A machine shop with several machine tools in a row wants one robot to load and unload them all. Parts and gripper together weigh up to 50 kg. A robot that stands still cannot reach the whole row. We therefore need a six-axis industrial robot arm that travels on its own floor track, under power and under the same controller.

The robot works two shifts a day, indoors, inside a fence, in dust and oil mist. It must turn to any side without going back the long way. Its controller stands in a cabinet beside the track and feeds everything by cable. If power fails, no joint may drop its load. The track must fit the aisle, and the floor can bear only so much.

We expect to sell 200 a year to system integrators. It is a middle-priced product: cost counts, but less than uptime.

| Need | Target or limit |
|---|---|
| Payload | 50 kg, its centre up to 150 mm ahead of the tool face and 100 mm beside its axis |
| Reach, upright axis to wrist centre | 2,100 mm |
| Turn about the upright axis | at least a full circle |
| Top joint speed | 150°/s for the three main joints, 220°/s for the wrist |
| Track travel | at least 900 mm |
| Track speed | at least 0.8 m/s |
| Width of track with all it carries along the floor | at most 1,350 mm |
| Length of track with its cables | at most 2,400 mm |
| Mass, without cabinet | at most 1,300 kg |
| Power failure | every axis holds |
| Mechanical end stops, track and three main joints | stop a runaway at full load and full speed |
| Tool face | ISO 9409-1, 100 mm bolt circle, M8 |
| Supply | 400 V, three-phase |

# The design

**What 50 kg at full stretch asks**

1. **Link lengths.** The shoulder axis (A2) stands 175 mm ahead of the upright axis (A1). The link arm is 890 mm long, and the forearm 1,035 mm with a 50 mm rise. Stretched out, that is 175 + 890 + 1,036 = 2,101 mm. The tool face is 185 mm further.

2. **Worst static load.** The level arm decides A2. The load gives 50 × 9.81 × 2.26 m = 1,110 Nm. Link arm, elbow and forearm, estimated at 73, 70 and 40 kg with centres 0.45, 0.95 and 1.8 m out, add 1,680 Nm. The total is 2,790 Nm.

**Seven drives**

3. **No balancer.** A spring or gas cylinder at A2 would allow a smaller motor. But a 26 Nm servo through 116/26 spur gears and a 35:1 reducer gives 26 × 4.46 × 35 × 0.8 = 3,250 Nm, so I rate the axis at 3,100 Nm and leave the balancer out.

| Axis | Needed | Rated / peak | Top speed |
|---|---|---|---|
| A1 | acceleration only | 1,900 / 4,700 Nm | 180°/s |
| A2 | 2,790 Nm | 3,100 / 5,400 | 175 |
| A3 | 1,070 | 1,180 / 2,400 | 175 |
| A4 | 172, load alone | 255 / 520 | 250 |
| A5 | 172, load alone | 250 / 500 | 250 |
| A6 | 49 | 140 / 300 | 360 |
| Track | acceleration only | 2,600 / 5,200 N | 0.94 m/s |

4. **Motors beside their axes.** The A1 motor stands 190 mm behind its axis and drives a hollow reducer through spur gears. That frees the centre for a cable tube of 63.5 mm bore. A4 and A5 use toothed belts for the same reason. The A1 pinion runs at 4,650 rpm, or 17 m/s at its 70 mm pitch circle, so the arm's pinions have ground flanks and the wheels honed ones. A bearing right behind the teeth keeps the tooth load of A1 and A2 off the motor shafts.

5. **Wrist motors in the wrist.** Motors at the elbow would need nested shafts and bevel gears. Two 3.6 kg motors out at the wrist cost A2 only about 130 Nm, so they go there.

**Turning past a full circle and still having a stop**

6. **Trailing stop.** A fixed peg cannot do this. A 32 mm nose and a 22 mm peg at 231 mm radius take away 54/231 rad = 13°, which leaves under 350°. Instead the nose drags a slider along a 25 mm pin until a urethane ring meets a cheek at 186° either way. The working range is ±185°.

**Iron behind the elbow, aluminium ahead of it**

7. **Castings.** Base, column and link arm are ductile iron, for stiffness near the floor. The castings from the elbow outwards are aluminium, since each kilogram there loads A2 and A3. At 200 a year sand casting suits both: patterns are cheap, cores make the hollow rooms, and dies would not pay. It asks for draft and 3 mm of stock on machined faces. The A4 housing is turned from thick 6061 tube.

**A track that does not sag or swing**

8. **Rack, not belt.** A belt would stretch over a metre of free length each time the arm swings. A module 3 rack holds the carriage at the pinion. With 30 teeth, 15:1 and 3,000 rpm the speed is 200 rpm × π × 90 mm = 0.94 m/s. Two jack screws set the mesh. A felt pinion oils it.

9. **Bed.** Two size 35 rails lie 400 mm apart. I take 6 kNm of overturning moment, A2's peak and some more. One beam then carries 6/0.4 + 3.7 = 19 kN. Each beam is an I of steel flats, 159 mm high, with a section modulus of 203 cm³. Over 650 mm between feet the stress is 19,000 × 650 / 4 / 203,000 = 15 MPa and the sag about 0.03 mm. The feet are anchored, because the other rail is pulled upwards.

10. **Ends of travel.** About 750 kg at 0.94 m/s is 330 J, and the rotor brings it to 420 J. Two buffers at each end take 440 J in 27 mm. An inductive switch trips before they touch.

**Cables through six moving joints**

11. **Path.** An energy chain of 150 mm bend radius follows the carriage. The harness rises through A1, leaves the column in a conduit, passes through the hollow link arm and runs on through A4 and A5. It is made and tested on the bench, so its glands and clamps are split to close round a finished cable. The wrist's part unplugs under the elbow cover.

**Making**

- Bed and end stops: S235, sawn or cut, then welded. The rail strips are milled before welding.
- Carriage plate: 31 mm S235, ground and drilled in a jig.
- Trays, sheet brackets, flags: laser-cut and bent.
- Pinions: 16MnCr5, hobbed and case-hardened. Wheels: 42CrMo4, hobbed. A gear shop finishes the arm's flanks.
- Cable tubes: C45, hardened and ground for their lip seals.
- Bought: servos with brakes, reducers, track gearbox, rails, rack, chain, belts, buffers, flange shim, connectors.

**Assembly and service**

1. Weld the bed. Fit rails with blocks, oil tray, rack, chain tray, switches and end stops.
2. Hang the drive under the carriage plate, screw the plate to the blocks, then fit the track motor.
3. Build base and column aside, with the A1 and A2 drives, and bolt them on.
4. Add link arm, elbow, forearm and wrist, the wrist with its own cables already in. The dowels that slide into the reducers are pressed into the links on the bench, so their press force passes through no bearing.
5. Draw in the rest of the harness, close the split fittings and covers, and fit the chain. The striker plates go on last.

In service, slotted motor mounts re-tension the belts, and gauge points restore each joint's zero. A joint buffer that has been hit is renewed.

**Check against the brief**

| Target | Verdict |
|---|---|
| 50 kg payload | not settled: at a standstill A3 needs 1,070 of 1,180 Nm and A2 2,790 of 3,100, about a tenth to spare on estimated masses. The arm's parts must be weighed, and an axis that then needs more than its rating gets a stronger motor |
| Reach | met, 2,101 mm |
| Full circle | met, 370° |
| Joint speed | met as top speeds, at least 175°/s against 150 at the main joints and 250°/s against 220 at the wrist. Lifting the full load at full stretch, A2 has lasting power for only 6,000 × 0.8 / 2,790 = 1.72 rad/s, about 100°/s, and A3 for about 130°/s. 150°/s there takes 2,790 × 2.62 / 0.8 = 9.1 kW at A2 and 3.5 kW at A3, but their whole ranges last only 235 / 150 = 1.6 s and 275 / 150 = 1.8 s. Still to check: that the motors give this so briefly, 22 Nm at 3,900 rpm and 10 Nm at 3,400 rpm |
| Track travel, speed | met, 1,025 mm and 0.94 m/s |
| Width, length | met, 1,214 mm; bed 2,000 mm, about 2,110 with cables |
| Mass | estimated at 1,050 kg; to be weighed. The anchors' pull is still to be worked out, and the buyer to be asked what the floor bears |
| Holding at power failure | a brake on every motor, but no brake torque is fixed yet: at full stretch A2's must hold 2,790 / (4.46 × 35) = 18 Nm and A3's 1,070 / (4.09 × 33) = 8 Nm; to be tested |
| Stops, track | too close to call with the drive off, 440 J against an estimated 420 J; missed if the drive still pushes, since 5,200 N × 27 mm adds 140 J; each buffer must take 330 J in that stroke, 660 J against 560 J in all, with end stops and guides checked for the force |
| Stops, main joints | missed |
| Tool face, supply | tool face met, M8 on a 100 mm circle; the motors are made for 400 V, the cabinet is still to be designed |
| Dust and oil mist | gaskets and lip seals; to be tested |
| Two shifts a day, uptime | not shown; the life of reducers, belts, moving cables, rails and the open rack must be worked out for a real loading cycle |
| Cost | not costed |

The missed stops are the main weakness. At full stretch A1 carries ½ × 570 kg m² × 3.14² = 2.8 kJ, and its ring takes 200 J. With the drives off, and gravity and the spinning rotors left out, the A1 and A2 stops cope with about 45°/s, A3's lower one with about 90°/s and its upper one with about 70°/s. With the arm stretched level behind the column, gravity alone adds about 140 J at A2's rear buffer, which takes 150 J. Buffers for full speed find no room at the joints as drawn, so software limits and brakes must act first, but a runaway can pass both. The A1 nose, the stop bracket with the connector box round it, the lugs and the struck faces must be redrawn for longer absorbers, sized for full load and speed, the rotors, gravity and the drives' peak torque; this costs weight and some range of A2 and A3.

Other trade-offs:
- A3's range ends at 65°, so that the short buffer makes its whole stroke before the wrist meets the column, at any A4 angle. With the buffer pressed home at 67.5°, the forearm's axis passes 890 × cos 67.5° + 50 = 391 mm from A2. The belt cover reaches 181 mm from that axis and the column's barrel 178 mm from A2, which leaves 32 mm. With a range up to 75° the buffer would take only about 35 J before they touch, and with A4 near +90° the controller would have to bar the last 6°.
- Steel on steel, the tool flange's six M8 screws would hold an estimated 320 Nm by friction, against a peak of 300 Nm. That is too thin for a joint that carries the load, so a diamond-coated shim of 0.1 mm lies under the flange's spigot. If it raises the friction value from 0.12 to 0.4, the screws hold 320 × 0.4 / 0.12 = 1,070 Nm; this is still to be tested.

The model that follows has neither the longer joint absorbers nor the stronger track buffers yet. To do next:

1. Before its release: joint stops, track buffers, test of the flange shim's hold.
2. Before motors are ordered: the weight of the arm's parts, the short-time torque of A2's and A3's at speed, and the holding torque of every brake.

design.py (build123d, millimetres) builds the pieces and their assembly, and ends with product, the parts list, where each made piece names the folder of its shop programs. Its other words: bodies: what moves as one, the first standing still; joins: how the copies of a body hold; joints: a tree, each at 0 in the pose drawn; stops: copies that meet at the end of a range; loops: pins that close a linkage; couples: gears, screws, belts and cables; followers: pushed along until they touch; order: each copy with the way it comes from, and how far; show: about six seconds of the product at work; stands: false if it is held, hung or bolted down; mounted: what a wall, door or bench holds; pushed: stays until it is moved on; yearly: how many are made in a year; spec: the ratings, loads, sizes and flows of such a product; drives: what moves each axis; tools: tool points with their payload; harnesses: wires and cables with their ends, holds and runs, cut to length. Part 1 of 5:

FILE: design.py
"""Six-axis industrial robot, 50 kg payload and 2100 mm reach, on a rack-driven floor track."""

import math
from bisect import bisect
from collections import defaultdict, namedtuple
from functools import cache
from itertools import accumulate

from build123d import *


SUB, ARC = Mode.SUBTRACT, "arc"
UP, DOWN, RIGHT, LEFT, BACK, FRONT = (0, 0, 1), (0, 0, -1), (1, 0, 0), (-1, 0, 0), (0, 1, 0), (0, -1, 0)


def frame(origin, z=UP, x=None):
    """A place with its z along z. Its x lies along the product's y if z runs across the track, else along x."""
    return Plane(origin, x or (BACK if abs(z[0]) > 0.9 else RIGHT), z).location


def polar(r, angle, centre=(0, 0)):
    return centre[0] + r * math.cos(math.radians(angle)), centre[1] + r * math.sin(math.radians(angle))


def circle_of(d, count, start=0.0):
    return [polar(d / 2, start + k * 360 / count) for k in range(count)]


def corners(w, h, centre=(0, 0)):
    return [(centre[0] + a * w / 2, centre[1] + b * h / 2) for a, b in ((1, -1), (1, 1), (-1, 1), (-1, -1))]


def oblong(w, h, r=0, centre=(0, 0)):
    return [(*p, r) for p in corners(w, h, centre)]


# ---------------------------------------------------------------- axes
BASE_Z, A2_UP, A2_AHEAD, LINK_LENGTH, A4_UP, FOREARM_LENGTH, WRIST_LENGTH = 280, 575, 175, 890, 50, 1035, 185
COLUMN_UP = 252  # base face to the column's underside
A2_Y, A2_Z = -A2_AHEAD, A2_UP - COLUMN_UP  # A2 in the column
BASE = Pos(0, 0, BASE_Z)
COLUMN = BASE * Pos(0, 0, COLUMN_UP)
SHOULDER = COLUMN * Pos(0, A2_Y, A2_Z)
ELBOW = SHOULDER * Pos(0, 0, LINK_LENGTH)
WRIST = ELBOW * Pos(0, -FOREARM_LENGTH, A4_UP)
SIDE = frame((0, 0, 0), RIGHT)  # outlines in (y, z), drawn out along x
RANGE = {"track": (-5, 1020), "A1": (-185, 185), "A2": (-85, 150), "A3": (-210, 65), "A4": (-180, 180), "A5": (-125, 125), "A6": (-350, 350)}  # from A2 = -90, A3 = +90
# These are the arm's own ranges; the controller's work space keeps it off its track and the floor, and the cell's fence guards rack and joints.

# ---------------------------------------------------------------- stock, fits, threads
GA16, GA11 = 1.52, 3.04
PLATE_5, PLATE_6, PLATE_8, PLATE_10, PLATE_16, PLATE_19, PLATE_25 = 4.76, 6.35, 7.94, 9.53, 15.88, 19.05, 25.4
INCH = 25.4
STOCK, DRAFT = 3, 1.5  # machining stock and draft of castings
PLAY, SPIGOT_PLAY, LEAD_IN = 0.04, 0.1, 0.5  # clearance on the diameter of a pilot and of a large spigot; chamfer of bores and spigots
RAMP_L, RAMP_SLOPE = 2.5, math.tan(math.radians(20))  # lead-in of a bore that an O-ring enters, ISO 3601-2; shafts have the same slope for a lip seal, DIN 3760
PRESS = 0.02  # interference on the diameter
EDGE_BREAK = 0.4  # on cut edges that a hand meets; it is not drawn on thin sheet
DIAMOND_SHANK = {5: 4, 8: 6}  # by the head, whose shoulder sets its height
DOWEL_PLAY, DIAMOND_PLAY, DIAMOND_LAND = 0.02, 0.01, 1 / 8  # over a dowel, in the hole that slides on it; off a diamond head (g6), and its two lands as a share of the diameter
PITCH = {3: 0.5, 4: 0.7, 5: 0.8, 6: 1, 8: 1.25, 10: 1.5, 12: 1.75, 20: 2.5}
CLEARANCE = {3: 3.4, 4: 4.5, 5: 5.5, 6: 6.6, 8: 9, 10: 11, 12: 13.5, 20: 22}
COUNTERBORE = {3: 6.5, 4: 8, 5: 10, 6: 11, 8: 15, 10: 18, 12: 20, 20: 33}
KEY = {14: (5, 2.3), 22: (6, 2.8), 24: (8, 3.3), 25: (8, 3.3), 28: (8, 3.3), 50: (6, 2.8)}  # DIN 6885: width, depth in the hub; the hollow A4 sleeve takes a small key
WASHER = {8: (28, 3), 10: (34, 3)}  # DIN 440: outside, thickness
SQUEEZED, GASKET_T = 0.8, 1  # the share of its thickness that a fitted seal keeps; gaskets
GASKET_GAP = SQUEEZED * GASKET_T
FINE = 1.5  # pitch of glands and oil plugs
TOOLING_D = 9.5  # holes that hold a casting on its fixture

# ---------------------------------------------------------------- track
BED_LENGTH, BED_WIDTH, BED_HEIGHT, BED_Y = 2000, 500, 6.25 * INCH, -505
BED_TOP = PLATE_25 + BED_HEIGHT
END_TUBE, SECTION_WALL, TUBE_RADIUS = 3.25 * INCH, 3 / 8 * INCH, 12
BEAM_LENGTH, FLANGE_W, FLANGE_T = BED_LENGTH - 2 * END_TUBE, 3.5 * INCH, 5 / 8 * INCH  # I-beams welded from flats
WEB_HEIGHT, RIB_W, RIB_Y = BED_HEIGHT - 2 * FLANGE_T, 39, (268, -292, -852, -1400)
FOOT_LEFT, FOOT_RIGHT, FOOT_W, FOOT_PITCH = -507, 347, 200, 650
FOOT_Y = [BED_Y + k * FOOT_PITCH for k in (1, 0, -1)]
ANCHOR_D, ANCHOR_GAUGE, ANCHOR_PITCH = 22, 220, 130  # M20 anchors and levelling screws stand between the beams, open from above
GUSSET_TOE, GUSSET_SLOPE = 13, 83
CHANNEL_W, CHANNEL_H, CHANNEL_X = 5.5 * INCH, 2.375 * INCH, -324
CHANNEL_TOP = PLATE_25 + CHANNEL_H
GAUGE, RAIL_LENGTH, RAIL_W, RAIL_H, RAIL_PITCH = 400, 1740, 34, 29, 80  # size 35 profile rail
BED_SIDE = GAUGE / 2 + FLANGE_W / 2 + PLATE_6
BLOCK_W, BLOCK_L, BLOCK_BODY, BLOCK_H, BLOCK_HOLES = 70, 112, 80, 55, 50
BLOCK_Y = (178, -242)  # the rear blocks stand 64 further in, so that all screws bear and the plate meets the stops first
CARRIAGE_LEFT, CARRIAGE_RIGHT, CARRIAGE_L, CARRIAGE_T = -597, 253, 600, 31
CARRIAGE_Z = BASE_Z - CARRIAGE_T
RAIL_Z = CARRIAGE_Z - BLOCK_H
STRIP_W, STRIP_T = 2.375 * INCH, INCH / 2
DRIVE_X, TRACK_MODULE, TRACK_TEETH, TRACK_RATIO = -433, 3, 30, 15
RACK_LENGTH, RACK_H, RACK_Z, RACK_BACK = 1200, 30, 114, -358
RACK_STRIP_W, RACK_STRIP_H, RACK_LEDGE = 5 / 8 * INCH, 2.375 * INCH, 5
PINION_Z, PINION_W, GEARBOX_SHAFT, FELT_T, FELT_D, FELT_BORE = 113, 34, 25, 8, 94, 36
FELT_TEETH, FELT_AXLE, FELT_Z = 22, 12, 115.5  # a felt pinion, fed through its axle, oils the track pinion and so the rack
FELT_AT = Pos(DRIVE_X, TRACK_MODULE * (TRACK_TEETH + FELT_TEETH) / 2)
POST_D, POST_L = 28, 85
POSTS = [(x, y) for x in (-121, 121) for y in (-100, 0, 100)]  # about the drive's axis
DRIVE_PLATE, ADJUST_PLATE, ADJUST_SCREWS = (300, 250), (157, 136), corners(130, 112)
DRIVE_TOP = CARRIAGE_Z - POST_L
GEARBOX_D, GEARBOX_L, GEARBOX_PILOT, GEARBOX_PCD, GEARBOX_WAY = 115, 176, 80, 130, 178
JACK_BLOCK, JACK_SCREW_Y, JACK_SCREW_Z = (0.75 * INCH, 110, 0.875 * INCH), 30, 5
STOP_W, STOP_L, STOP_H, STOP_SCREWS = 80, 100, 115, corners(30, 34, (0, 10))
STOP_GAUGE = 410  # wider than the rails, so that the connector box passes between the rear stops in the buffers' stroke
STOP_BACKING = (70, 56)  # takes a stop's threads inside the end tube
# 750 kg at 940 mm/s and the spinning rotor are 420 J. Two buffers take 440 J, at 18 kN each, and are home while blocks and pinion are still on rail and rack.
STRIKER_PLATE, STRIKER_SCREWS = (STOP_W, 71), [(-31, 0), (31, 0)]  # on the carriage's ends; each takes a buffer's whole face and shields the guide block
STOP_PAD_D, STOP_PAD_L, STOP_PAD_STROKE = 65, 61, 27
OIL_TRAY, OIL_TRAY_X = (126, 1215, 24), -427
SWITCH_X, SWITCH_Y, SWITCH_BRACKET, SWITCH, SWITCH_UP, SWITCH_GAP = -325, (320, -1335), (34, 118, 28), (18, 36), 102, 2
FLAG, FLAG_SCREWS = (66, 66, 25), [(-6, 56), (6, 56)]  # bent, to cover its switch to the end of the buffers' stroke instead of striking it
FLAG_Z, FLAG_SLOT = CHANNEL_TOP + SWITCH_UP + SWITCH[1] / 2 + SWITCH_GAP, 9
BED_EARTH = Pos(-370, 340, CHANNEL_TOP)
CHAIN_X, CHAIN_W, CHAIN_INSIDE, CHAIN_H, CHAIN_PITCH, CHAIN_R, CHAIN_BAR = 437, 346, 300, 108, 100, 150, (36, 13)
CHAIN_START, CHAIN_END, CHAIN_LINKS, CHAIN_LYING, TRAY_TOP = -637, 2, 19, 3, 124  # the first links never leave the tray
CHAIN_Z = TRAY_TOP + CHAIN_H / 2
CHAIN_TRAY, CHAIN_TRAY_EDGE, CHAIN_TRAY_Y, TRAY_BRACKET = (360, 16, 1120), 617, -130, (82, 36, 160)  # angles: leg, leg, width
CHAIN_BRACKET_TOP = CHAIN_Z + 2 * CHAIN_R - CHAIN_H / 2
CHAIN_BRACKET, CHAIN_GUSSET = (357, CHAIN_BRACKET_TOP - CARRIAGE_Z, 130), (334, 156, 16)

# ---------------------------------------------------------------- motors with catalogue flanges
Motor = namedtuple("Motor", "name size length stator flange pilot pcd screw shaft shaft_l end_screw kg rating")
MAIN_MOTOR = Motor("Main motor", 155, 250, 130, 14, 130, 165, 10, 28, 58, 10, 19, "6 kW 4800 rpm, 26 Nm 20 A")
ELBOW_MOTOR = Motor("Elbow motor", 130, 235, 125, 12, 110, 145, 8, 22, 45, 8, 12, "3 kW 4200 rpm, 11 Nm 8 A")
WRIST_MOTOR = Motor("Wrist motor", 80, 155, 90, 8, 70, 90, 5, 14, 28, 0, 3.6, "1.2 kW 5500 rpm, 3.6 Nm 3.4 A")
TRACK_MOTOR = Motor("Track motor", 130, 267, 190, 12, 110, 145, 8, 24, 50, 0, 14, "2.3 kW 3000 rpm, 10 Nm 5.5 A")
SHAFT_SHOULDER, MOTOR_PILOT_L, TRACK_SHIELD = 4, 3, 66
MOTOR_CORD = {MAIN_MOTOR: 2.5, ELBOW_MOTOR: 2.5, WRIST_MOTOR: 1.5}  # O-rings under the pilots of the motors that reach into a gear room
ON_STATOR = {WRIST_MOTOR: 2, TRACK_MOTOR: 1}  # sockets; the others are on the brake's housing, or on the track motor's resolver cap
SOCKET_OUT, SOCKET_IN, SOCKET_PITCH = 22, 45, 36  # angled sockets: off the motor's side, from its end, apart
WRIST_SOCKETS = {12: 13, -7: 22}  # place across the motor: width; one for the phases, one for resolver and brake

Reducer = namedtuple("Reducer", "flange_d flange_t body_d body_l out_l spigot_d spigot_l ring_screws out_screws pilot tube input_d input_l input_screws ratio kg kind")
GROUPS_OF_FIVE = [quarter + 17 + 14 * k for quarter in (0, 90, 180, 270) for k in range(5)]
REDUCER = {  # screws: count or angles, circle, thread, length
    "A1": Reducer(404, 34, 364, 67, 76, 350, 42, (24, 384, 10, 50), (range(9, 360, 18), 250, 12, 45), 130, 70, 110, 49, (6, 92, 6, 20), 35, 80, "hollow cycloidal"),
    "A2": Reducer(330, 14, 292, 50, 56, 280, 70, (24, 308, 10, 30), (GROUPS_OF_FIVE, 220, 10, 45), 120, 0, 70, 77, (6, 48, 6, 20), 35, 44, "cycloidal"),
    "A3": Reducer(244, 25, 214, 52, 60, 200, 38, (20, 228, 8, 40), (GROUPS_OF_FIVE, 160, 8, 35), 90, 0, 56, 44, (6, 38, 6, 20), 33, 20, "cycloidal"),
    "A4": Reducer(180, 13, 176, 33, 36, 148, 60, (16, 170, 5, 25), (range(15, 360, 30), 90, 8, 30), 72, 35, 76, 64, (6, 62, 4, 12), 36, 9, "sealed hollow cycloidal"),
    "A5": Reducer(184, 14, 160, 22, 25, 150, 40, (16, 172, 5, 25), (range(15, 360, 30), 88, 8, 25), 56, 30, 60, 67, (4, 50, 4, 20), 50, 6, "sealed hollow strain wave"),
    "A6": Reducer(152, 10, 132, 23, 25, 108, 10, (16, 141, 5, 18), (range(0, 360, 60), 30, 8, 16), 60, 0, 40, 20, (4, 26, 4, 10), 80, 3, "size 32 strain wave"),  # 153 Nm rated, 395 Nm peak
}
A2_SEAT, A3_SEAT, A4_SEAT, A5_SEAT, A6_SEAT = -58, -138, -302, 52, -142  # where each ring bears on its housing
RING = {  # z runs toward the output
    "A1": COLUMN * frame((0, 0, 0), DOWN),
    "A2": SHOULDER * frame((A2_SEAT, 0, 0), LEFT),
    "A3": ELBOW * frame((A3_SEAT, 0, 0), LEFT),
    "A4": ELBOW * frame((0, A4_SEAT, A4_UP), FRONT),
    "A5": WRIST * frame((A5_SEAT, 0, 0), LEFT),
    "A6": WRIST * frame((0, A6_SEAT, 0), FRONT),
}
RING_SEAMS = {"A1": (17,), "A3": (8, 16)}  # where the plates of a ring's flange meet
OUTPUT_DOWELS = {"A1": (8, 20), "A2": (8, 20), "A3": (8, 20), "A4": (5, 12), "A5": (5, 12), "A6": (8, 20)}  # diameter, length
PILOT_L, CORD, GROOVE_DEPTH, GROOVE_AT = 4, 3, 2.4, -5
GREASE_PORTS = {"A4": (-49, (112.5, 247.5)), "A5": (-32, (153, 207))}  # fill and drain, in the ring's spigot: z, angles

Gears = namedtuple("Gears", "module pinion wheel width web reach hub motor")  # reach: motor face to the pinion's end
GEARS = {"A1": Gears(2.5, 28, 124, 25, 10, 118, 42, MAIN_MOTOR), "A2": Gears(2, 26, 116, 22, 10, 107, 42, MAIN_MOTOR),
         "A3": Gears(2, 22, 90, 20, 10, 68, 36, ELBOW_MOTOR), "A6": Gears(1.5, 40, 44, 10, 4, 23, 28, WRIST_MOTOR)}
CENTRES = {axis: g.module * (g.pinion + g.wheel) / 2 for axis, g in GEARS.items()}
BACKLASH, GROUND_BACKLASH, WHEEL_PILOT = 0.1, 0.09, 3  # a tooth is so much thinner than half the pitch: on the track, and in the arm
# The arm's gears run at 9 to 17 m/s, so an outside gear shop finishes their flanks to grade 6 after heat treatment: it grinds the pinions and hones the wheels.
PINION_BEARING, PINION_SHOULDER = (45, 85, 19), (52, 3)  # a 6209 right behind the teeth takes the tooth load off each main motor's shaft
BELT_PITCH, BELT_W, PULLEY_W = 5, 15, 18  # HTD 5M
BELTS = {"A4": (20, 50, 66), "A5": (24, 48, 215)}  # teeth, teeth, centres
TUBES = {"A1": (190, 2.5 * INCH, 100), "A4": (208, 1.125 * INCH, 58), "A5": (111, INCH, 52)}  # cable tubes: length, bore, flange
TUBE_SEALS = {"A1": (90, 10), "A4": (47, 7), "A5": (40, 7)}  # lip seals on their far ends, DIN 3760: outside, width
A1_SEAL_Z, BUSH_WALL, BUSH_L = 88, 1.5, 10  # a rounded bush lines each mouth
TUBE_FLANGE, TUBE_CORD, SLEEVE_D, SLEEVE_SEAT, SLEEVE_KEY_L, KEY_ANGLE = 4, 2, 53, 50, 14, -36

# ---------------------------------------------------------------- mastering
# A1 to A3: at zero a cartridge's probe meets a notch or blade of the next link. A4 to A6: a gauge with two pins enters a hole on each side of the joint.
GAUGE_HOLDER, GAUGE_UP, GAUGE_SCREWS = (5 / 8 * INCH, 30, 1.375 * INCH), 27, [(0, -10), (0, 10)]
GAUGE_REACH = {"Gauge cartridge": 22, "Long gauge cartridge": 81}  # seat to the drawn-in probe
NOTCH_D = 4

# ---------------------------------------------------------------- base and connector box
BASE_TOP = COLUMN_UP - REDUCER["A1"].out_l
BASE_SIZE, BASE_PARTING, BASE_FOOT, BASE_DECK, BASE_REAR, BOX_SEAT_TOP = 476, 8, 30, 28, 200, 168
BASE_BOLTS, BASE_PINS = corners(396, 396), [(-150, 222), (222, -150)]
BELL = [(158, BASE_TOP + STOCK), (166, 112, 300), (182, 62, 80), (224, 26, 6), (225, BASE_PARTING)]
BELL_ROOM = [(144, BASE_TOP - BASE_DECK - 2, 8), (152, 105, 200), (168, 54, 60), (200, 24, 10), (203, -30)]
BASE_SILL = 12  # the wall under the cable window, behind the connector box
ARCH_OUT, ARCH_W, ARCH_TOP = 220, 216, 72
DRAIN_FACE, DRAINS, DRAIN_WALL = 238, (38, 105), 24
OIL_PORT, FITTING_L, UNION_L, UNION_HEAD = 95, 20, 44, 4  # the drain hose runs from a fitting under the deck to a union through the front wall; both seal on spot faces
BOX_ROWS = [(-STOCK, 266, 219), (62, 270, 222), (88, 316, 224), (185, 321, 229)]  # y, width, height
BOX_Z, BOX_WALL, PANEL_TILT, PANEL_H, PANEL_W, PANEL_SEAM = 127, 6, 9, 229, 320, -17
CONNECTOR_BOX = BASE * Pos(0, BASE_REAR, 0)
PANEL = frame((0, 145, BOX_Z), (0, *polar(1, PANEL_TILT)), LEFT)
PANEL_T, PANEL_RIM = PLATE_5, 17
PANEL_WINDOWS = [oblong(right - left, PANEL_H - 2 * PANEL_RIM, 12, ((left + right) / 2, 0)) for left, right in ((PANEL_RIM - PANEL_W / 2, PANEL_SEAM - 12), (PANEL_SEAM + 13, PANEL_W / 2 - PANEL_RIM))]
PANEL_SCREWS = {name: [(x, side * (PANEL_H / 2 - 10)) for x in edges for side in (1, -1)]
                for name, edges in (("Socket panel", (10 - PANEL_W / 2, PANEL_SEAM - 9)), ("Blank panel", (PANEL_SEAM + 10, PANEL_W / 2 - 10)))}
PANELS = CONNECTOR_BOX * PANEL * Pos(0, 0, GASKET_GAP)
POWER_SOCKET, DATA_SOCKET, EARTH_STUD, SPARE_INLET = (-65, -22), (-130, -55), (-128, 35), (-128, 2)
NUT_H, LOCK_WASHER_T, LUG_T = 5.2, 0.7, 0.8  # on the M6 earth stud
STOP_REACH, STOP_NOSE, STOP_TRACK = 260, 32, 268  # the A1 stop's nose, and the way cut for it in the box
# The nose drags the trailing stop along a pin, which both cheeks of a bracket hold, until a buffer ring meets a cheek with A1 at 186 degrees either way.
TRAIL_AT, TRAIL_PIN, TRAIL_SEAT = (244, 168), 25, (181, 126.5)  # (y, z) of the pin, and of the bracket's lower front edge
TRAIL_BRACKET, TRAIL_CHEEK, TRAIL_WALL, TRAIL_SCREWS = (240, 3.75 * INCH, 2.875 * INCH), 19, (21, 56.5), [(x, 26) for x in (-78, -26, 26, 78)]  # wall: thickness, height
TRAIL_BAR, TRAIL_WEB, TRAIL_HUB, TRAIL_DOG = (2.875 * INCH, 3.25 * INCH), 22, 35.5, (212, 250, 18.5, 8)  # dog: front, rear, height, slope of its flanks
TRAIL_FACE = 36  # faced from the hub out past the bar's corners
TRAIL_RING, TRAIL_STROKE = (1.375 * INCH, 2.5 * INCH, 40), 16  # urethane, 95 Shore A: bore, outside, length
TRAIL_L, TRAIL_TRAVEL = TRAIL_WEB + 2 * (TRAIL_RING[2] - TRAIL_STROKE), (TRAIL_BRACKET[0] - TRAIL_WEB) / 2 - TRAIL_CHEEK - TRAIL_RING[2]
BOX_SCREWS = corners(232, 62, (0, -73))
A1_GAUGE = Rot(0, 0, 212) * frame((157, 0, 167), RIGHT, DOWN)
ENTRY_Z, ENTRY_WINDOW, ENTRY_FRAME, ENTRY_SCREWS, ENTRY_BORE = 68, (86, 42), (112, 56, 16), corners(100, 36), 16.4  # finished plugs pass the window
ENTRY_X = -10  # a straight driver passes the bar to its screws

# ---------------------------------------------------------------- column
SKIRT = [(208, -STOCK), (208, 26), (196, 84, 8), (130, 98), (0, 102)]
BARREL_R, BARREL_ROOM = 178, 157
CABLE_ROOM = [(126, 106, 8), (119, 138, 12), (76, 138, 8), (62, 250, 10), (56, 288, 10), (4, 288, 10), (-8, 236), (-72, 160, 10), (-72, 106, 8)]  # it also hollows the A1 motor's pedestal
SLOPE_ROOM = [(48, 270), (48, 292), (8, 344, 8), (8, 270)]  # hollows the slope behind the barrel
BARREL_END = frame((113, 0, 285), (polar(1, 8)[0], 0, polar(1, 8)[1]))
A1_MOTOR_AT = (0, CENTRES["A1"], 163)
A2_MOTOR_ANGLE = 35
A2_MOTOR_AT = (122, *polar(CENTRES["A2"], A2_MOTOR_ANGLE, (A2_Y, A2_Z)))
PAD_TILT = 14
SIDE_PAD = frame((-106, 0, 174), (-polar(1, PAD_TILT)[0], 0, polar(1, PAD_TILT)[1]), FRONT)
BOX_PAD = frame((163, -10, 188), (polar(1, PAD_TILT)[0], 0, polar(1, PAD_TILT)[1]))
SIDE_PLATE = [(-103, -71, 6), (85, -71, 6), (85, -2, 4), (53, 28, ARC), (22, 70, 4), (-70, 70, 8)]
SIDE_SCREWS, SIDE_GLAND = [(-92, -63), (-45, -63), (77, -63), (-62, 62), (-10, 62), (40, 27), (0, -63), (74, -8)], (22, -13)
OUTLET, OUTLET_RIM, SIDE_SEAM_END = 36, 3, (58, 23)  # a split conduit holder, standing on its corner; the side plate is parted through it
FORK_PAD_X = 217
LEVEL_PLUG = Rot(0, 0, 55) * frame((197, 0, 58), RIGHT)  # of the A1 oil
RDC_BOX, RDC_H, RDC_LID, RDC_BAND, RDC_WALL, RDC_FLOOR = (160, 120), 55, 21, 22, 5, 7
RDC_LID_SCREWS, RDC_GLAND = corners(144, 104), (54, 0)
BOARD, BOARD_AT, BOARD_T, BOARD_SCREWS = (96, 90), (-17, 0, 16), 1.6, corners(86, 80)
BOARD_SOCKETS = {"A1": (20, 19), "A2": (20, 36), "A3": (-36, -13), "A4": (-15, -13), "A5": (-36, -29), "A6": (-15, -29), "data": (6, -29)}
HARNESS_Z, HARNESS_CLAMP, HARNESS_BORE, HARNESS_SCREWS = 160, (42, 30, 33), 15, [(-13, 0), (13, 0)]  # a DIN 3015 clamp on a cast rib holds the harness on the axis of A1
A2_GAUGE = frame((-111, 46.3, A2_Z - 27), BACK)

# ---------------------------------------------------------------- link arm: height over A2, outer x, inner x, front y, rear y
LINK_ROWS = [(-144, -156, -100, -17, 17), (-135, -164, -97, -53, 53), (-110, -182, -95, -94, 94), (-60, -213, -95, -132, 132), (0, -248, -95, -145, 145),
             (60, -274, -96, -140, 132), (110, -291, -103, -133, 112), (150, -301, -118, -129, 103), (190, -305, -142, -125, 101), (235, -309, -160, -120, 100),
             (345, -320, -176, -110, 98), (445, -325, -188, -100, 97), (545, -325, -195, -88, 97), (645, -323, -200, -80, 95), (720, -322, -202, -81, 95),
             (785, -312, -194, -87, 97), (840, -294, -184, -97, 101), (890, -277, -182, -105, 105), (935, -261, -182, -95, 95), (970, -248, -183, -68, 68),
             (988, -241, -185, -38, 38), (994, -238, -187, -14, 14)]
LINK_RIB = [(225, -311, -280, -50, 26), (345, -323, -290, -44, 26), (445, -328, -300, -39, 27), (545, -328, -300, -32, 29), (665, -326, -300, -23, 30)]
LINK_BEADS = [[(116, -295, -13), (150, -302.5, -13), (195, -307, -12)], [(235, -314, -11), (345, -325, -8), (445, -330, -5), (545, -330, -1), (655, -328, 3)],
              [(695, -324.5, 1), (745, -322, 1), (785, -314, 1), (806, -308, 1)]]  # along the middle of the outer face: height, crest x, y
LINK_WALL, LINK_FULL = 12, 4.5
LINK_HOLLOW, POCKET_WALL = (110, 791), 24  # the hollow runs on round both bolt pockets, to these heights, and leaves this wall
LINK_SPINE, SPINE_W = [(130, -275, -14), (190, -284, -14), (250, -292, -12), (345, -302, -9), (445, -307, -6), (545, -307, -2), (700, -302, 6), (795, -291, 8)], 36  # z, x, y of an inner rib that feeds the outer wall from both hubs
LINK_SEATS = (A2_SEAT - REDUCER["A2"].out_l, A3_SEAT - REDUCER["A3"].out_l)
LINK_FLOORS, LINK_POCKETS = (26, 22), (244, 182)
LINK_BOSSES, LINK_BOSS_X = [(60, 473, 180), (-66, 473, 270), (60, 350, 90), (-66, 350, 0)], -332
CLAMP_PLATE, CLAMP_H = (100, 50), 36
CLAMP_SEATS = [frame((-294, -12, 215), LEFT), frame((-308, 8, 675), LEFT)]
CLAMP_SHELL, CLAMP_GAP, CLAMP_SCREWS, CRADLE_FOOT = (56, 24), 1, [(-18, 0), (18, 0)], 62  # the conduit lies in a cradle on a cast post, and the plate's shell is screwed down on it
CONDUIT_D, CONDUIT_THREAD, CONDUIT_RIB = 27, 40, 1  # every hold has a rib that enters a groove of the conduit
LINK_LUGS, LUG_H = {"A2": (-82, 198), "A3": (-143, LINK_LENGTH - 152)}, 52  # tip x, height

# ---------------------------------------------------------------- end stops of A2 and A3: buffers on both flanks of the link arm's lugs meet faces of the column and the elbow housing
BUFFER_D, BUFFERS = 50, {"Buffer": (25, 150), "Short buffer": (15, 90)}  # length; J taken at 40 kN, in 40 % of it. The drives' peaks give 28 kN at A2 and 16 kN at A3.
Stop = namedtuple("Stop", "axis touch angle back radius buffer")  # the axis's angle at the first touch; the struck face lies so far back from a radius at this angle
ARM_STOPS = [Stop("A2", RANGE["A2"][0] - 1, 0, 18, 198, "Buffer"), Stop("A2", RANGE["A2"][1] + 1, 260.5, -15.5, 195, "Buffer"), Stop("A3", RANGE["A3"][0] - 1, 138, 0, 153, "Buffer"),
             Stop("A3", RANGE["A3"][1] + 0.2, 188, 0, 153, "Short buffer")]  # the short one is stiff enough to hold the drive before the wrist reaches the column
STRIKER_X, STRIKER_T, STRIKER_SPAN = -180, 14, (124, 180)  # the elbow housing's two ribs: tip, thickness, radii

# ---------------------------------------------------------------- elbow: outlines in (y, z) at stations of x
ELBOW_ROWS = [(0, [(200, -130, 22), (200, 122, 22), (-140, 146, 40), (-198, 100, 40), (-198, -52, 40), (-70, -130, 100)]),
              (-70, [(180, -128, 55), (180, 119, 55), (-105, 138, 70), (-172, 85, 70), (-172, -45, 70), (-62, -128, 110)]),
              (-110, [(155, -126.5, 90), (155, 121, 90), (-78, 130, 100), (-148, 68, 100), (-148, -48, 100), (-57, -126.5, 118)]),
              (A3_SEAT - STOCK, [(125, -125, 123), (125, 125, 123), (-52, 125, 123), (-125, 52, 123), (-125, -52, 123), (-52, -125, 123)])]
NECK_Y, NECK_D, ELBOW_WALL, ELBOW_FLOOR = -227, 200, 8, -50
NECK_ROWS = [(NECK_Y - STOCK, -50, 150, -100, 100, 2), (-200, -56, 150, -104, 100, 2.1), (-165, -76, 149, -110, 100, 2.3), (-110, -109, 147, -120, 100, 2.6), (-40, -118, 132, -120, 100, 2.8)]
SEAM_TILT = 4
SEAM = frame((20, 0, 0), (*polar(1, SEAM_TILT), 0), (*polar(1, 90 + SEAM_TILT), 0))
COVER_RIM, COVER_WALL, COVER_CREASE = 10, 5, (3, 24)  # crease along its back: rise, height
COVER_ROWS = [(COVER_RIM - 2, [(191, -122, 24), (191, 115, 24), (-136, 137, 40), (-188, 96, 40), (-188, -47, 40), (-68, -122, 90)]),
              (70, [(185, -118, 26), (185, 111, 26), (-118, 129, 40), (-174, 88, 40), (-174, -48, 40), (-66, -118, 85)]),
              (135, [(179, -112, 28), (179, 106.5, 28), (-84, 120, 40), (-140, 78, 40), (-140, -48, 40), (-52, -112, 75)]),
              (195, [(173, -104, 30), (173, 100, 30), (-15, 108, 40), (-66, 68, 40), (-66, -48, 40), (0, -104, 60)]),
              (218, [(163, -90, 30), (163, 87, 30), (25, 92, 36), (-18, 56, 36), (-18, -42, 36), (35, -90, 50)]),
              (228, [(140, -60, 24), (140, 62, 24), (58, 64, 26), (28, 38, 26), (28, -28, 26), (64, -60, 34)])]
COVER_SCREWS = [(192, -106), (192, -38), (192, 32), (192, 100), (70, 123), (-50, 131), (-155, 124), (-190, -28), (-30, -122), (90, -122)]
A3_MOTOR_AT, A4_MOTOR_AT = (-30, CENTRES["A3"], 0), (0, -128, A4_UP - BELTS["A4"][2])
A4_BRACKET, A4_BRACKET_SCREWS = (122, 92, 84, 124), corners(36, 104, (92, 0))  # foot, upright, width of the upright, width of the foot
ELBOW_BOSS_X, ELBOW_GLAND, ELBOW_PLATE_AT = -174, (-182, 78), (-166, 60)
ELBOW_FILLER = frame((-88, 152, 55), (*polar(1, 90 + DRAFT), 0), (*polar(1, DRAFT), 0))
FILLER_RECESS, FILLER_RECESS_H = [(18, -18, 17), (18, 18, 17), (-80, 21), (-80, -21)], 60
A3_GAUGE = frame((-127.5, 0, -124.5), DOWN)
ELBOW_PLATE, ELBOW_PLATE_SCREWS = (84, 86), [(32, 33), (32, -33), (-32, -33)]
LOAD_PADS, LOAD_PAD_TOP = [(-183, 70), (67, 12)], 162  # y, right end

# ---------------------------------------------------------------- forearm and wrist
A4_HOUSING_L = NECK_Y - A4_SEAT
WRIST_REAR, WRIST_PCD = 288, 144
TUBE_LENGTH = FOREARM_LENGTH + A4_SEAT - REDUCER["A4"].out_l - WRIST_REAR
TUBE_FLOOR, TUBE_FLANGE_T, TUBE_MOUTH, TUBE_POCKET = 18, 22, 116, (56, 80, 62)  # pocket: width, length, floor
POCKET_ANGLES = (45, 135, 225, 315)
WRIST_SCREWS = [polar(WRIST_PCD / 2, pocket + a) for pocket in POCKET_ANGLES for a in (-9, 9)]
WRIST_ROWS = [(-WRIST_REAR - PILOT_L - STOCK, -86, 86, -86, 86, 2), (-262, -85, 86, -84, 84, 2), (-215, -83, 92, -81, 81, 2.3), (-150, -82, 98, -80, 80, 2.6), (-60, -78, 100, -80, 80, 2.8)]
WRIST_WALL, BELT_FACE, DIMPLE = 7, 110, [(193, 66, 7), (156, 27, 5), (193, 27, 10)]
BELT_CASE = [(280, -75, 44), (283, 0, 200), (280, 75, 44), (-93, 99, 92), (-93, -99, 92)]
BELT_COVER_ROWS = [(-STOCK, 0), (4, 1), (22, 18), (49, 21), (55, 28)]  # height, set-back
BELT_COVER_SCREWS = [*(polar(84, a) for a in (141, 167, 193, 219)), (110, 74), (110, -74), (264, 52), (264, -52)]
BELT_COVER_BOSS, A5_PLATE, A5_PLATE_SCREWS = 21, (88, 114), corners(28, 101)
BELT_COVER_SPOT = 1.5  # depth of the spot faces under its screws
A5_MOTOR_AT = (BELT_FACE, BELTS["A5"][2], 0)
SWING_SEAT, SWING_LID, NOSE_REAR = A5_SEAT - REDUCER["A5"].out_l, -108, -102
SWING_ROWS = [(SWING_SEAT + STOCK, [(89, -98, 86), (89, 98, 86), (-108, 75, 4), (-108, -75, 4)]),
              (-40, [(86.5, -78, 68), (86.5, 78, 68), (-106.5, 70, 4), (-106.5, -70, 4)]),
              (SWING_LID - STOCK, [(84, -63, 50), (84, 63, 50), (-105, 61, 4), (-105, -61, 4)])]
SWING_FLOOR, LID_T, LID_CREASE = 13, 10, 2
SWING_COVER = [(84, -62, 49), (84, 62, 49), (-101, 61, 38), (-101, -61, 38)]
SWING_COVER_SCREWS = [(-62, 53), (-62, -53), (40, 53), (40, -53), (75, 0)]
SWING_FRONT_SCREWS = [(-91, 21), (-91, -21)]
A6_MOTOR_AT = (-CENTRES["A6"], NOSE_REAR, 0)
A6_WINDOW, SWING_FRONT = oblong(94, 84, 6.5, (A6_MOTOR_AT[0] + 6, 0)), 20  # milled through the front wall, for the motor with its sockets
NOSE = [(77, -88.4, 75), (77, 88.4, 75), (-117, 59, 22), (-117, -59, 22)]
NOSE_SCREWS = [(-95, 51), (-95, -51), *(polar(63, a) for a in (90, 112.5, -90, -112.5))]
NOSE_PINS, NOSE_PORTS = [(-60, 53), (-60, -53)], (-55, 19)  # fill and drain of the A6 gear room: x, height
PINION_BAY, SHAFT_ROOM, WHEEL_BAY, OIL_ROOM = (65, 24), (20.5, 29), (73, 11), (100, 18)  # diameter, floor from the nose's rear face; all screw holes stay blind
TOOL_T = WRIST_LENGTH + A6_SEAT - REDUCER["A6"].out_l
TOOL_D, TOOL_PCD, TOOL_RECESS, TOOL_ANGLES = 125, 100, 63, (0, 30, 60, 90, 120, 150, 180, 240, 300)  # ISO 9409-1-100, M8, dowel at the bottom
TOOL_WELL, TOOL_WEB, TOOL_CAP, TOOL_CAP_PRESS = 44, 2, 1.5, 0.2  # its screws lie in a well under a cap
TOOL_SPIGOT = 6  # its end is clamped dry on the reducer's output, over a friction shim, by screws of class 12.9, and carries the torque
SHIM_D, SHIM_T = 58, 0.1
GLANDS = {"Lead gland": (20, 6.4, 24, 18, 6), "Motor gland": (32, 14.2, 36, 16, 13), "Box gland": (25, 11.6, 30, 14, 6),
          "Wrist gland": (25, 10.6, 30, 14, 6)}  # split, to close round a finished cable: thread, bore as tightened, flats, height, thread length
TIE_MOUNT, TIE_BRIDGE, BED_MOUNT_X = (15, 22, 7), 68, -290
TIE_POSTS = {40: (5, 8), 70: (5, 8)}  # length: thread, flats
BED_MOUNTS, CARRIAGE_MOUNTS = range(-1240, 400, 322), [(-370, -225, 0), (-290, 50, 90), (-170, 275, 0), (170, 275, 0)]


# ================================================================ sketches and bodies
def outline(points):
    """A closed wire through (u, v); (u, v, r) is a corner rounded by r, (u, v, ARC) the middle of an arc."""
    spots, marks = [Vector(p[0], p[1]) for p in points], []
    for k, (p, here) in enumerate(zip(points, spots)):
        r = p[2] if len(p) > 2 else 0
        if r == ARC or not r:
            marks.append((here, r == ARC))
            continue
        a, b = (spots[k - 1] - here).normalized(), (spots[(k + 1) % len(spots)] - here).normalized()
        half = math.acos(a.dot(b)) / 2
        marks += [(here + a * (r / math.tan(half)), False), (here + (a + b).normalized() * (r / math.sin(half) - r), True), (here + b * (r / math.tan(half)), False)]
    edges = []
    for k, (here, middle) in enumerate(marks):
        ahead, arc_ahead = marks[(k + 1) % len(marks)]
        if middle:
            edges.append(Edge.make_three_point_arc(marks[k - 1][0], here, ahead))
        elif not arc_ahead and (ahead - here).length > 1e-6:
            edges.append(Edge.make_line(here, ahead))
    return Wire(edges)


def sketch(points, at=Pos(), z=0):
    return Face(outline(points)).moved(at * Pos(0, 0, z))


def inset(points, by):
    """The outline set back by a distance all round."""
    spots, out = [Vector(p[0], p[1]) for p in points], []
    turn = math.copysign(1, sum(spots[k - 1].cross(p).Z for k, p in enumerate(spots)))
    for k, (p, here) in enumerate(zip(points, spots)):
        a, b = (Vector(0, 0, turn).cross(d.normalized()) for d in (here - spots[k - 1], spots[(k + 1) % len(spots)] - here))
        there = here + (a + b) * (by / (1 + a.dot(b)))
        r = p[2] if len(p) > 2 else 0
        out.append((there.X, there.Y, r and max(r - by * math.copysign(1, a.cross(b).Z * turn), 1)))
    return out


def prism(points, z0, z1, at=Pos()):
    return Solid.extrude(sketch(points, z=z0), (0, 0, z1 - z0)).moved(at)


def lofted(rows, at=Pos(), ruled=False):
    """A solid through rows of (height, outline)."""
    return Solid.make_loft([outline(points).moved(Pos(0, 0, z)) for z, points in rows], ruled).moved(at)


def drafted(points, z0, z1, at=Pos(), draft=DRAFT, parting=None):
    """A prism that narrows from z0 to z1, or both ways from a parting between them."""
    widest = z0 if parting is None else parting
    return lofted([(z, inset(points, abs(z - widest) * math.tan(math.radians(draft)))) for z in sorted({z0, z1, widest})], at, True)


def spun(points, at=Pos()):
    """A solid of revolution about z from (radius, z)."""
    return Solid.revolve(sketch(points, Plane.XZ.location), 360, Axis.Z).moved(at)


def rod(d, z0, z1, at=Pos(), draft=0):
    return spun([(0, z0), (d / 2, z0), (d / 2 - abs(z1 - z0) * math.tan(math.radians(draft)), z1), (0, z1)], at)


def eased(solid, r):
    """The solid with its sharp edges rounded."""
    sharp = []
    for edge in solid.edges():
        normals = [face.normal_at(edge @ 0.5) for face in solid.faces() if any(edge.is_same(e) for e in face.edges())]
        if normals[0].dot(normals[-1]) < 0.8:
            sharp.append(edge)
    return solid.fillet(r, sharp)


def above(at, z=0):
    return prism(oblong(1500, 1500), z, z + 500, at)


def across(y, z):
    """An axis along x."""
    return frame((0, y, z), RIGHT)


def section(x, y0, y1, z0, z1, n, slope):
    """A full oval across x (n: 2 an ellipse, 5 nearly square), whose halves lean in from z = 0 by the draft."""
    y, half, edges = (y0 + y1) / 2, (y1 - y0) / 2, []
    for high in (z1, z0):
        lean = min(slope * abs(high), 0.6 * half)
        turns = [k * math.pi / 400 for k in range(401)]
        rise = [abs(math.sin(t)) ** (2 / n) if 0 < k < 400 else 0 for k, t in enumerate(turns)]
        fine = [(x, y + (half - lean * r) * math.copysign(abs(math.cos(t)) ** (2 / n), math.cos(t)), high * r) for t, r in zip(turns, rise)]
        run = [0, *accumulate(math.dist(a, b) for a, b in zip(fine, fine[1:]))]
        spots = [(bisect(run, s := run[-1] * k / 12) - 1, s) for k in range(1, 12)]
        points = [Vector(fine[0]), *(Vector(fine[i]) + (Vector(fine[i + 1]) - fine[i]) * ((s - run[i]) / (run[i + 1] - run[i])) for i, s in spots), Vector(fine[-1])]
        ways = [Vector(0, -lean, way * high).normalized() * (run[-1] / 12) for way in (1, -1)]
        edges.append(Edge.make_spline(points, ways, parameters=list(range(13)), scale=False))
    return Wire(edges)


def even(rows):
    """Rows at even steps, on curves through the given ones that never overshoot them."""
    steps = [math.hypot(b[0] - a[0], max(abs(v - u) for u, v in zip(a[1:5], b[1:5]))) for a, b in zip(rows, rows[1:])]
    rates = [[(v - u) / h for u, v in zip(a, b)] for a, b, h in zip(rows, rows[1:], steps)]
    slopes = [rates[0], *([2 * p * q / (p + q) if p * q > 0 else 0 for p, q in zip(a, b)] for a, b in zip(rates, rates[1:])), rates[-1]]
    out, count = [], max(round(sum(steps) / 32), 9)
    for i in range(count):
        s, k = i * sum(steps) / (count - 1), 0
        while k < len(steps) - 1 and s > steps[k]:
            s, k = s - steps[k], k + 1
        t, h = s / steps[k], steps[k]
        out.append([(1 + 2 * t) * (1 - t) ** 2 * a + t * (1 - t) ** 2 * h * p + t * t * (3 - 2 * t) * b + t * t * (t - 1) * h * q for a, b, p, q in zip(rows[k], rows[k + 1], slopes[k], slopes[k + 1])])
    return out


def body(rows, at, wall=0, draft=DRAFT):
    """A smooth solid along x through rows (x, y0, y1, z0, z1, n); with a wall, the room inside it."""
    rows = [(x, y0 + wall, y1 - wall, z0 + wall, z1 - wall, n) for x, y0, y1, z0, z1, n in rows]
    return Solid.make_loft([section(*r, math.tan(math.radians(draft))) for r in even(rows)]).moved(at)


def stepped(steps, inside=False):
    """(radius, z) along steps of (diameter, z from, z to), with every free edge chamfered."""
    way, points = (1 if inside else -1), []
    for k, (d, z0, z1) in enumerate(steps):
        free = [not 0 <= j < len(steps) or (steps[j][0] - d) * way > 0 for j in (k - 1, k + 1)]
        points += [(d / 2 + way * LEAD_IN, z0), (d / 2, z0 + LEAD_IN)] if free[0] else [(d / 2, z0)]
        points += [(d / 2, z1 - LEAD_IN), (d / 2 + way * LEAD_IN, z1)] if free[1] else [(d / 2, z1)]
    return points


def half_section(outside, inside):
    """The sketch that a turned piece is revolved from."""
    return sketch(outside + (inside[::-1] or [(0, outside[-1][1]), (0, outside[0][1])]), Plane.XZ.location)


def involute_teeth(module, teeth, backlash):
    """A spur gear's outline, 20 degrees, with a tooth on +x."""
    pitch = module * teeth / 2
    base, tip, root = pitch * math.cos(math.radians(20)), pitch + module, pitch - 1.25 * module
    involute = lambda r: math.tan(math.acos(base / r)) - math.acos(base / r)
    half = lambda r: math.degrees((math.pi * module / 2 - backlash) / (2 * pitch) + involute(pitch) - involute(max(r, base)))
    foot = max(root, base)
    flank = [(root, 0)] * (root < base) + [(foot, 0), ((foot + tip) / 2, ARC), (tip + 0.1, 0)]
    return [(*polar(r, k * 360 / teeth + side * half(r)), mark) for k in range(teeth) for side in (-1, 1) for r, mark in flank[::-side]]


def keyway(shaft, z0, z1, play=0):
    w, depth = KEY[shaft]
    return prism(oblong(shaft / 2 + depth - 5 * play, w - play, 0, ((shaft / 2 + depth - 5 * play) / 2, 0)), z0, z1)


def bend_radius(t):
    return t if t < 5 else 1.25 * t


def angle_section(t, foot, upright):
    """A bent angle in (x, z): the foot runs along +x and the upright along +z from the outer corner."""
    r = bend_radius(t)
    return sketch([(0, 0, r + t), (foot, 0), (foot, t), (t, t, r), (t, upright), (0, upright)], Plane.XZ.location)


# ================================================================ machined faces and holes
Cut = namedtuple("Cut", "name at shape top band fit", defaults=(None, False))  # at: the finished floor; shape: a diameter or an outline; top: height cut away; band: width cut inward from the edge
Rim = namedtuple("Rim", "name at shape side closed", defaults=(1, True))  # a cut edge to break. shape: a diameter or a counterclockwise outline; side: 1 round the metal, -1 inside it
SEALED = "sealed"  # a fit that an O-ring enters
Drilling = namedtuple("Drilling", "at along d depth thread pitch thread_depth kind", defaults=(0, 0, 0, "drill"))
HOLES = defaultdict(list)  # each piece's holes, which the screws and pins of the assembly enter here


def cut_away(cuts):
    """What the mill takes off a casting."""
    tools = []
    for c in cuts:
        if isinstance(c.shape, list):
            tools.append(prism(c.shape, 0, c.top, c.at))
        elif c.fit:
            r, (lead, slope) = c.shape / 2, (RAMP_L, RAMP_SLOPE) if c.fit == SEALED else (LEAD_IN, 1)
            tools.append(spun([(0, 0), (r, 0), (r, c.top - lead), (r + slope * (lead + LEAD_IN), c.top + LEAD_IN), (0, c.top + LEAD_IN)], c.at))
        else:
            r, inner = c.shape / 2, c.shape / 2 - (c.band or c.shape / 2)
            tools.append(spun([(inner, 0), (r, 0), (r, c.top), (inner, c.top)], c.at))
    return tools


def hole_solid(h):
    """A thread has its major diameter, a blind hole the drill's point, and a cast recess its draft."""
    r, point = h.d / 2, 0 if h.kind in ("flat", "cast") else 0.3 * h.d
    flare = (h.depth + 1) * math.tan(math.radians(DRAFT)) * (h.kind == "cast")
    mouth = [(h.thread / 2, -1), (h.thread / 2, h.thread_depth), (r, h.thread_depth)] if h.thread else [(r + flare, -1)]
    return spun([(0, -1), *mouth, (r, h.depth), (0, h.depth + point)], Plane(h.at, z_dir=h.along).location)


def drillings(piece):
    return [hole_solid(h) for h in HOLES[piece]]


def ring_seat(axis, at, face_d, depth):
    """The face and bore that a reducer's ring sits in."""
    r = REDUCER[axis]
    return [Cut(f"{axis} ring face", at, face_d, STOCK + 0.5, (face_d - r.spigot_d) / 2 + STOCK + 1), Cut(f"{axis} spigot bore", at * Pos(0, 0, -depth), r.spigot_d, depth, STOCK + 2, SEALED)]


def motor_pilot(motor, at):
    depth = MOTOR_PILOT_L + SQUEEZED * MOTOR_CORD[motor]
    return Cut("motor pilot", at * Pos(0, 0, -depth), motor.pilot, depth, None, True)


def motor_seat(motor, at, size, top=STOCK + 0.5):
    return [Cut("motor face", at, oblong(size, size, 10), top), motor_pilot(motor, at)]


def bearing_span(axis):
    """Where a main pinion's bearing begins and ends, from the motor's face."""
    end = GEARS[axis].reach - GEARS[axis].width - 1 - PINION_SHOULDER[1]
    return end - PINION_BEARING[2], end


def bearing_seat(axis, at):
    """It is bored in line with the motor's pilot; the outer ring floats in it."""
    depth = bearing_span(axis)[1] + 1
    return Cut("pinion bearing seat", at * Pos(0, 0, -depth), PINION_BEARING[1], depth - motor_pilot(MAIN_MOTOR, at).top, STOCK + 2, True)

def gauge_seat(at, up):
    """The flat under a gauge holder, cut with the side of the mill."""
    floor = Plane(at.position, Plane(at).z_dir, up).location * Pos(0, 0, -GAUGE_HOLDER[0] / 2 - 1)
    return Cut("gauge holder seat", floor, oblong(24, 92, 10, (12, 0)), GAUGE_HOLDER[0] + 2 * STOCK + 1)


# ================================================================ arm castings: outside as cast, cored rooms, machined faces
@cache
def base_outside():
    with BuildPart() as arches:
        for angle in (45, 135):
            add(prism([(-ARCH_W / 2, 20), (ARCH_W / 2, 20), (0, ARCH_TOP, ARC)], -ARCH_OUT - 5, ARCH_OUT + 5, Rot(0, 0, angle) * SIDE))
        add(drafted(oblong(2 * ARCH_OUT + 2, 2 * ARCH_OUT + 2), 0, ARCH_TOP + 5, Rot(0, 0, 45), 2), mode=Mode.INTERSECT)
    with BuildPart() as p:
        revolve(sketch([(0, BELL[0][1]), *BELL, (0, BASE_PARTING)], Plane.XZ.location), Axis.Z)
        flange = drafted(oblong(BASE_SIZE, BASE_SIZE, 42), BASE_PARTING, 24)
        add(flange.fillet(4, flange.faces().sort_by(Axis.Z)[-1].edges()))
        add(arches.part)
        for spot in BASE_BOLTS:  # feet
            add(spun([(0, -STOCK), (36, -STOCK), (37, BASE_PARTING + 1), (36, BASE_FOOT, 3), (0, BASE_FOOT)], Pos(*spot)))
        add(eased(drafted([(-72, -100), (-72, -228, 55), (72, -228, 55), (72, -100)], BASE_PARTING + 2, 165), 8))  # oil drain bay
        add(lofted([(0, [(-30, BASE_PARTING), (30, BASE_PARTING), (27, 138, 26), (-27, 138, 26)]), (32, [(-27, BASE_PARTING), (27, BASE_PARTING), (24, 134, 23), (-24, 134, 23)])],
                   frame((0, -204, 0), FRONT) * Rot(-DRAFT, 0, 0), True))
        add([rod(34, 226, DRAIN_FACE, frame((0, 0, z), FRONT), 10) for z in DRAINS])
        add(drafted(oblong(278, 108, 8, (0, BASE_REAR - 47)), BASE_PARTING, BOX_SEAT_TOP))  # seat of the connector box
        add(drafted(oblong(282, 60, 0, (0, BASE_REAR + 37)), BASE_PARTING - 1, BOX_SEAT_TOP, draft=-DRAFT), mode=SUB)
    return p.part


@cache
def base_room():
    with BuildPart() as p:
        revolve(sketch([(0, BELL_ROOM[0][1]), *BELL_ROOM, (0, BELL_ROOM[-1][1])], Plane.XZ.location), Axis.Z)
        add(above(frame((0, BASE_REAR, 0), BACK), -BASE_SILL), mode=SUB)
        add(rod(REDUCER["A1"].pilot - 2 * STOCK, 100, BASE_TOP + 10))
        add(drafted([(-57, -90), (-57, -213, 42), (57, -213, 42), (57, -90)], -10, 144))
        add(prism(oblong(200, 86, 20, (0, 73)), -BASE_REAR - 15, -60, Plane.XZ.location))
    return p.part


BASE_CUTS = {
    "feet": [Cut("foot", frame((*spot, 0), DOWN), 78, STOCK + 0.5) for spot in BASE_BOLTS],
    "top": [Cut("A1 face", Pos(0, 0, BASE_TOP), 322, STOCK + 0.5, 102), Cut("A1 pilot bore", Pos(0, 0, BASE_TOP - BASE_DECK - 3), REDUCER["A1"].pilot, BASE_DECK + 3, STOCK + 2, True),
            Cut("recess for the stop bracket", Pos(0, *TRAIL_SEAT), oblong(TRAIL_BRACKET[0] + 0.4, 30, 10, (0, 15)), BOX_SEAT_TOP - TRAIL_SEAT[1] + 0.5), gauge_seat(A1_GAUGE, UP)],
    "rear": [Cut("box seat", frame((0, BASE_REAR, 88), BACK), oblong(280, 184, 10), 8, 68)],
}


def edge_break(rim):
    """What the chamfer mill takes off round a face. An open rim lacks the side from its last point to its first."""
    if not isinstance(rim.shape, list):
        r = rim.shape / 2 - EDGE_BREAK
        return spun([(r - 1, 1), (r + 2, -2), (r + 2, 1)], rim.at * Rot(0, 0, 45))
    ring = prism(inset(rim.shape, -1), -1 - EDGE_BREAK, 0.5, rim.at) - lofted([(z, inset(rim.shape, EDGE_BREAK + z)) for z in (-2, 1)], rim.at, True)
    if rim.closed:
        return ring
    first, last = (Vector(*rim.shape[k]) for k in (0, -1))
    return ring - above(rim.at * frame(first, tuple((first - last).cross(Vector(UP)).normalized()), UP), -2)


def finished(piece, outside, room, cuts, rims=()):
    """A casting less its cores, its machined faces, its broken edges and its holes."""
    with BuildPart() as p:
        add(outside)
        if room:
            add(room, mode=SUB)
        add(cut_away([c for side in cuts.values() for c in side]), mode=SUB)
        for rim in rims:
            add(edge_break(rim), mode=SUB)
        add(drillings(piece), mode=SUB)
    return p.part


def make_base():
    return finished("Base", base_outside(), base_room(), BASE_CUTS)


def stop_way(wall=0):
    """What the A1 ring and its stop sweep, at the connector box."""
    return spun([(0, 166 - wall), (STOP_TRACK + wall, 178 - wall, 5), (STOP_TRACK + wall, 226 + 9 * wall, 5), (207 + wall, 228 + 9 * wall), (207 + wall, 300), (0, 300)], Pos(0, -BASE_REAR, 0))


def trail_way(wall=0):
    """The niche for the stop bracket, with room for its rings to bulge."""
    (y, z), (length, depth, height) = TRAIL_SEAT, TRAIL_BRACKET
    return drafted(oblong(length + 6 + 2 * wall, height + 9 + 2 * wall, 0 if wall else 3), y + depth + 9 + wall - BASE_REAR, -STOCK - 2, frame((0, 0, z + height / 2), BACK), -DRAFT)


def box_shell(wall=0):
    rows = [(y + (wall + STOCK + 2) * (k == 0 and wall > 0), inset(oblong(w, h, 10), wall)) for k, (y, w, h) in enumerate(BOX_ROWS)]
    return lofted(rows, frame((0, 0, BOX_Z), BACK), True)


@cache
def connector_box_outside():
    with BuildPart() as p:
        add(box_shell())
        add([above(PANEL, STOCK), stop_way()], mode=SUB)
        add(trail_way(), mode=SUB)
        add(drafted(oblong(*ENTRY_WINDOW, 6), BOX_WALL + 2, -STOCK - 1, frame((ENTRY_X, 0, ENTRY_Z), BACK), -3), mode=SUB)
    return p.part


@cache
def connector_box_room():
    with BuildPart() as p:
        add(box_shell(BOX_WALL))
        add([above(PANEL, -10), stop_way(BOX_WALL), trail_way(BOX_WALL)], mode=SUB)
        add(prism(inset(oblong(PANEL_W, PANEL_H, PANEL_RIM + 12), PANEL_RIM), -16, -5, PANEL))
        add([prism(window, -6, 12, PANEL) for window in PANEL_WINDOWS])
    return p.part


CONNECTOR_BOX_CUTS = {
    "back": [Cut("seat", frame((0, 0, 96), FRONT), oblong(276, 168, 10), STOCK + 0.5)],
    "rim": [Cut("panel face", PANEL, oblong(PANEL_W + 8, PANEL_H + 10, 10), STOCK + 4, 28), Cut("bar behind the seam", PANEL, oblong(54, PANEL_H - 20, 10, (PANEL_SEAM, 0)), STOCK + 0.5)],
}


def make_connector_box():
    return finished("Connector box", connector_box_outside(), connector_box_room(), CONNECTOR_BOX_CUTS)


def shoulder_outline(back):
    """The column seen from the side: the barrel round A2 and the slope behind it, set back."""
    on_barrel = lambda angle: polar(BARREL_R - back, angle, (A2_Y, A2_Z))
    return [(100 - back, 60), (98 - back, 262 - back / 3, 30), on_barrel(38), (*on_barrel(134), ARC), on_barrel(230), (-186 + back * 1.6, 102), (-170 + back * 2, 60)]


@cache
def column_outside():
    motor_x, motor_y, motor_z = A2_MOTOR_AT
    with BuildPart() as barrel:
        add(lofted([(x, shoulder_outline(back)) for x, back in ((0, 0), (80, 8), (150, 24))], SIDE))
        add(above(BARREL_END), mode=SUB)
        fillet([e for e in barrel.faces().sort_by(Axis.X)[-1].edges() if e.center().Z > 110], 9)
        add(lofted([(x, shoulder_outline(back)) for x, back in ((-54, 6), (-27, 2), (0, 0))], SIDE))
    with BuildPart() as left:
        add(drafted([(120, 70), (79, 249, 12), (-100, 249), (-100, 70)], 0, -140, SIDE))
        add([above(SIDE_PAD, STOCK), rod(340, A2_SEAT + 2, -160, across(A2_Y, A2_Z), -DRAFT)], mode=SUB)
    with BuildPart() as right:
        add(drafted([(96, 112, 12), (94, 264, 20), (62, 304, 20), (-104, 304, 20), (-104, 112, 12)], 0, 195, SIDE))
        add(above(BOX_PAD, STOCK), mode=SUB)
    with BuildPart() as level_boss:
        add(rod(42, 60, 170, across(166, LEVEL_PLUG.position.Z), DRAFT))
        add(above(LEVEL_PLUG, 8), mode=SUB)
    with BuildPart() as rear_stop:  # of A2
        add(drafted(corners(55, 68, (21.5, 274)), 0, -130, SIDE))
        add(above(Pos(-130, 0, 271) * Rot(0, 202, 0)), mode=SUB)
    with BuildPart() as p:
        revolve(sketch([(0, -STOCK), *SKIRT], Plane.YZ.location), Axis.Z)
        add(spun([(0, 32), (52, 32, 16), (53, 132, 14), (72, 148), (0, 148)], frame((0, A1_MOTOR_AT[1], 0), UP, FRONT)))  # A1 pinion housing
        fillet(p.edges(Select.NEW), 10)
        add(barrel.part)
        add(rod(338, -40, A2_SEAT - STOCK, across(A2_Y, A2_Z), DRAFT))
        add(eased(left.solid(), 5))
        add(eased(right.solid(), 4))
        add(eased(drafted(oblong(212, 62, 12, (0, 39)), -FORK_PAD_X, FORK_PAD_X, SIDE, 1.2, 0), 5))  # pads for fork slots
        add(eased(drafted(oblong(268, 26, 8, (0, 17)), -FORK_PAD_X + 2, FORK_PAD_X - 2, SIDE, 1.2, 0), 4))
        add(eased(drafted([(40, 60), (150, 60), (148, 90, 40), (128, 158, 24), (40, 158)], -84, 138, SIDE, 3, 0), 14))  # pedestal of the A1 motor
        add(eased(drafted([(100, 56), (194, 56), (146, 160), (100, 160)], -76, 76, SIDE, 2, 0), 12))
        add(eased(drafted(oblong(162, 25, 7, (A1_MOTOR_AT[1], A1_MOTOR_AT[2] - 7.5)), -79, 79, SIDE, DRAFT, 0), 3))
        add(rod(46, 0, -76, across(205, 112), 4))  # oil filler
        add(level_boss.part)
        add(eased(prism([(50, 96), (118, 98), (118, 137, 15), (50, 139)], 112, 159, Rot(0, DRAFT, 0)), 2))  # boss on the pedestal's corner
        add(spun([(0, -26), (57, -26, 20), (58, 0), (56, 95), (0, 95)], across(motor_y, motor_z) * Rot(0, 0, 200)))  # A2 pinion housing
        add(eased(prism(oblong(160, 160, 14, (motor_y, motor_z)), 82, motor_x + STOCK, SIDE), 4))
        add(eased(drafted([(-140, 70), (-168, 70), (-190, 101, 8), (-230, 104, 9), (-222, 152, 9), (-152, 152, 9)], -120, 30, SIDE, DRAFT, 0), 5))  # A2 front stop
        add(eased(rear_stop.solid(), 3))
    return p.part
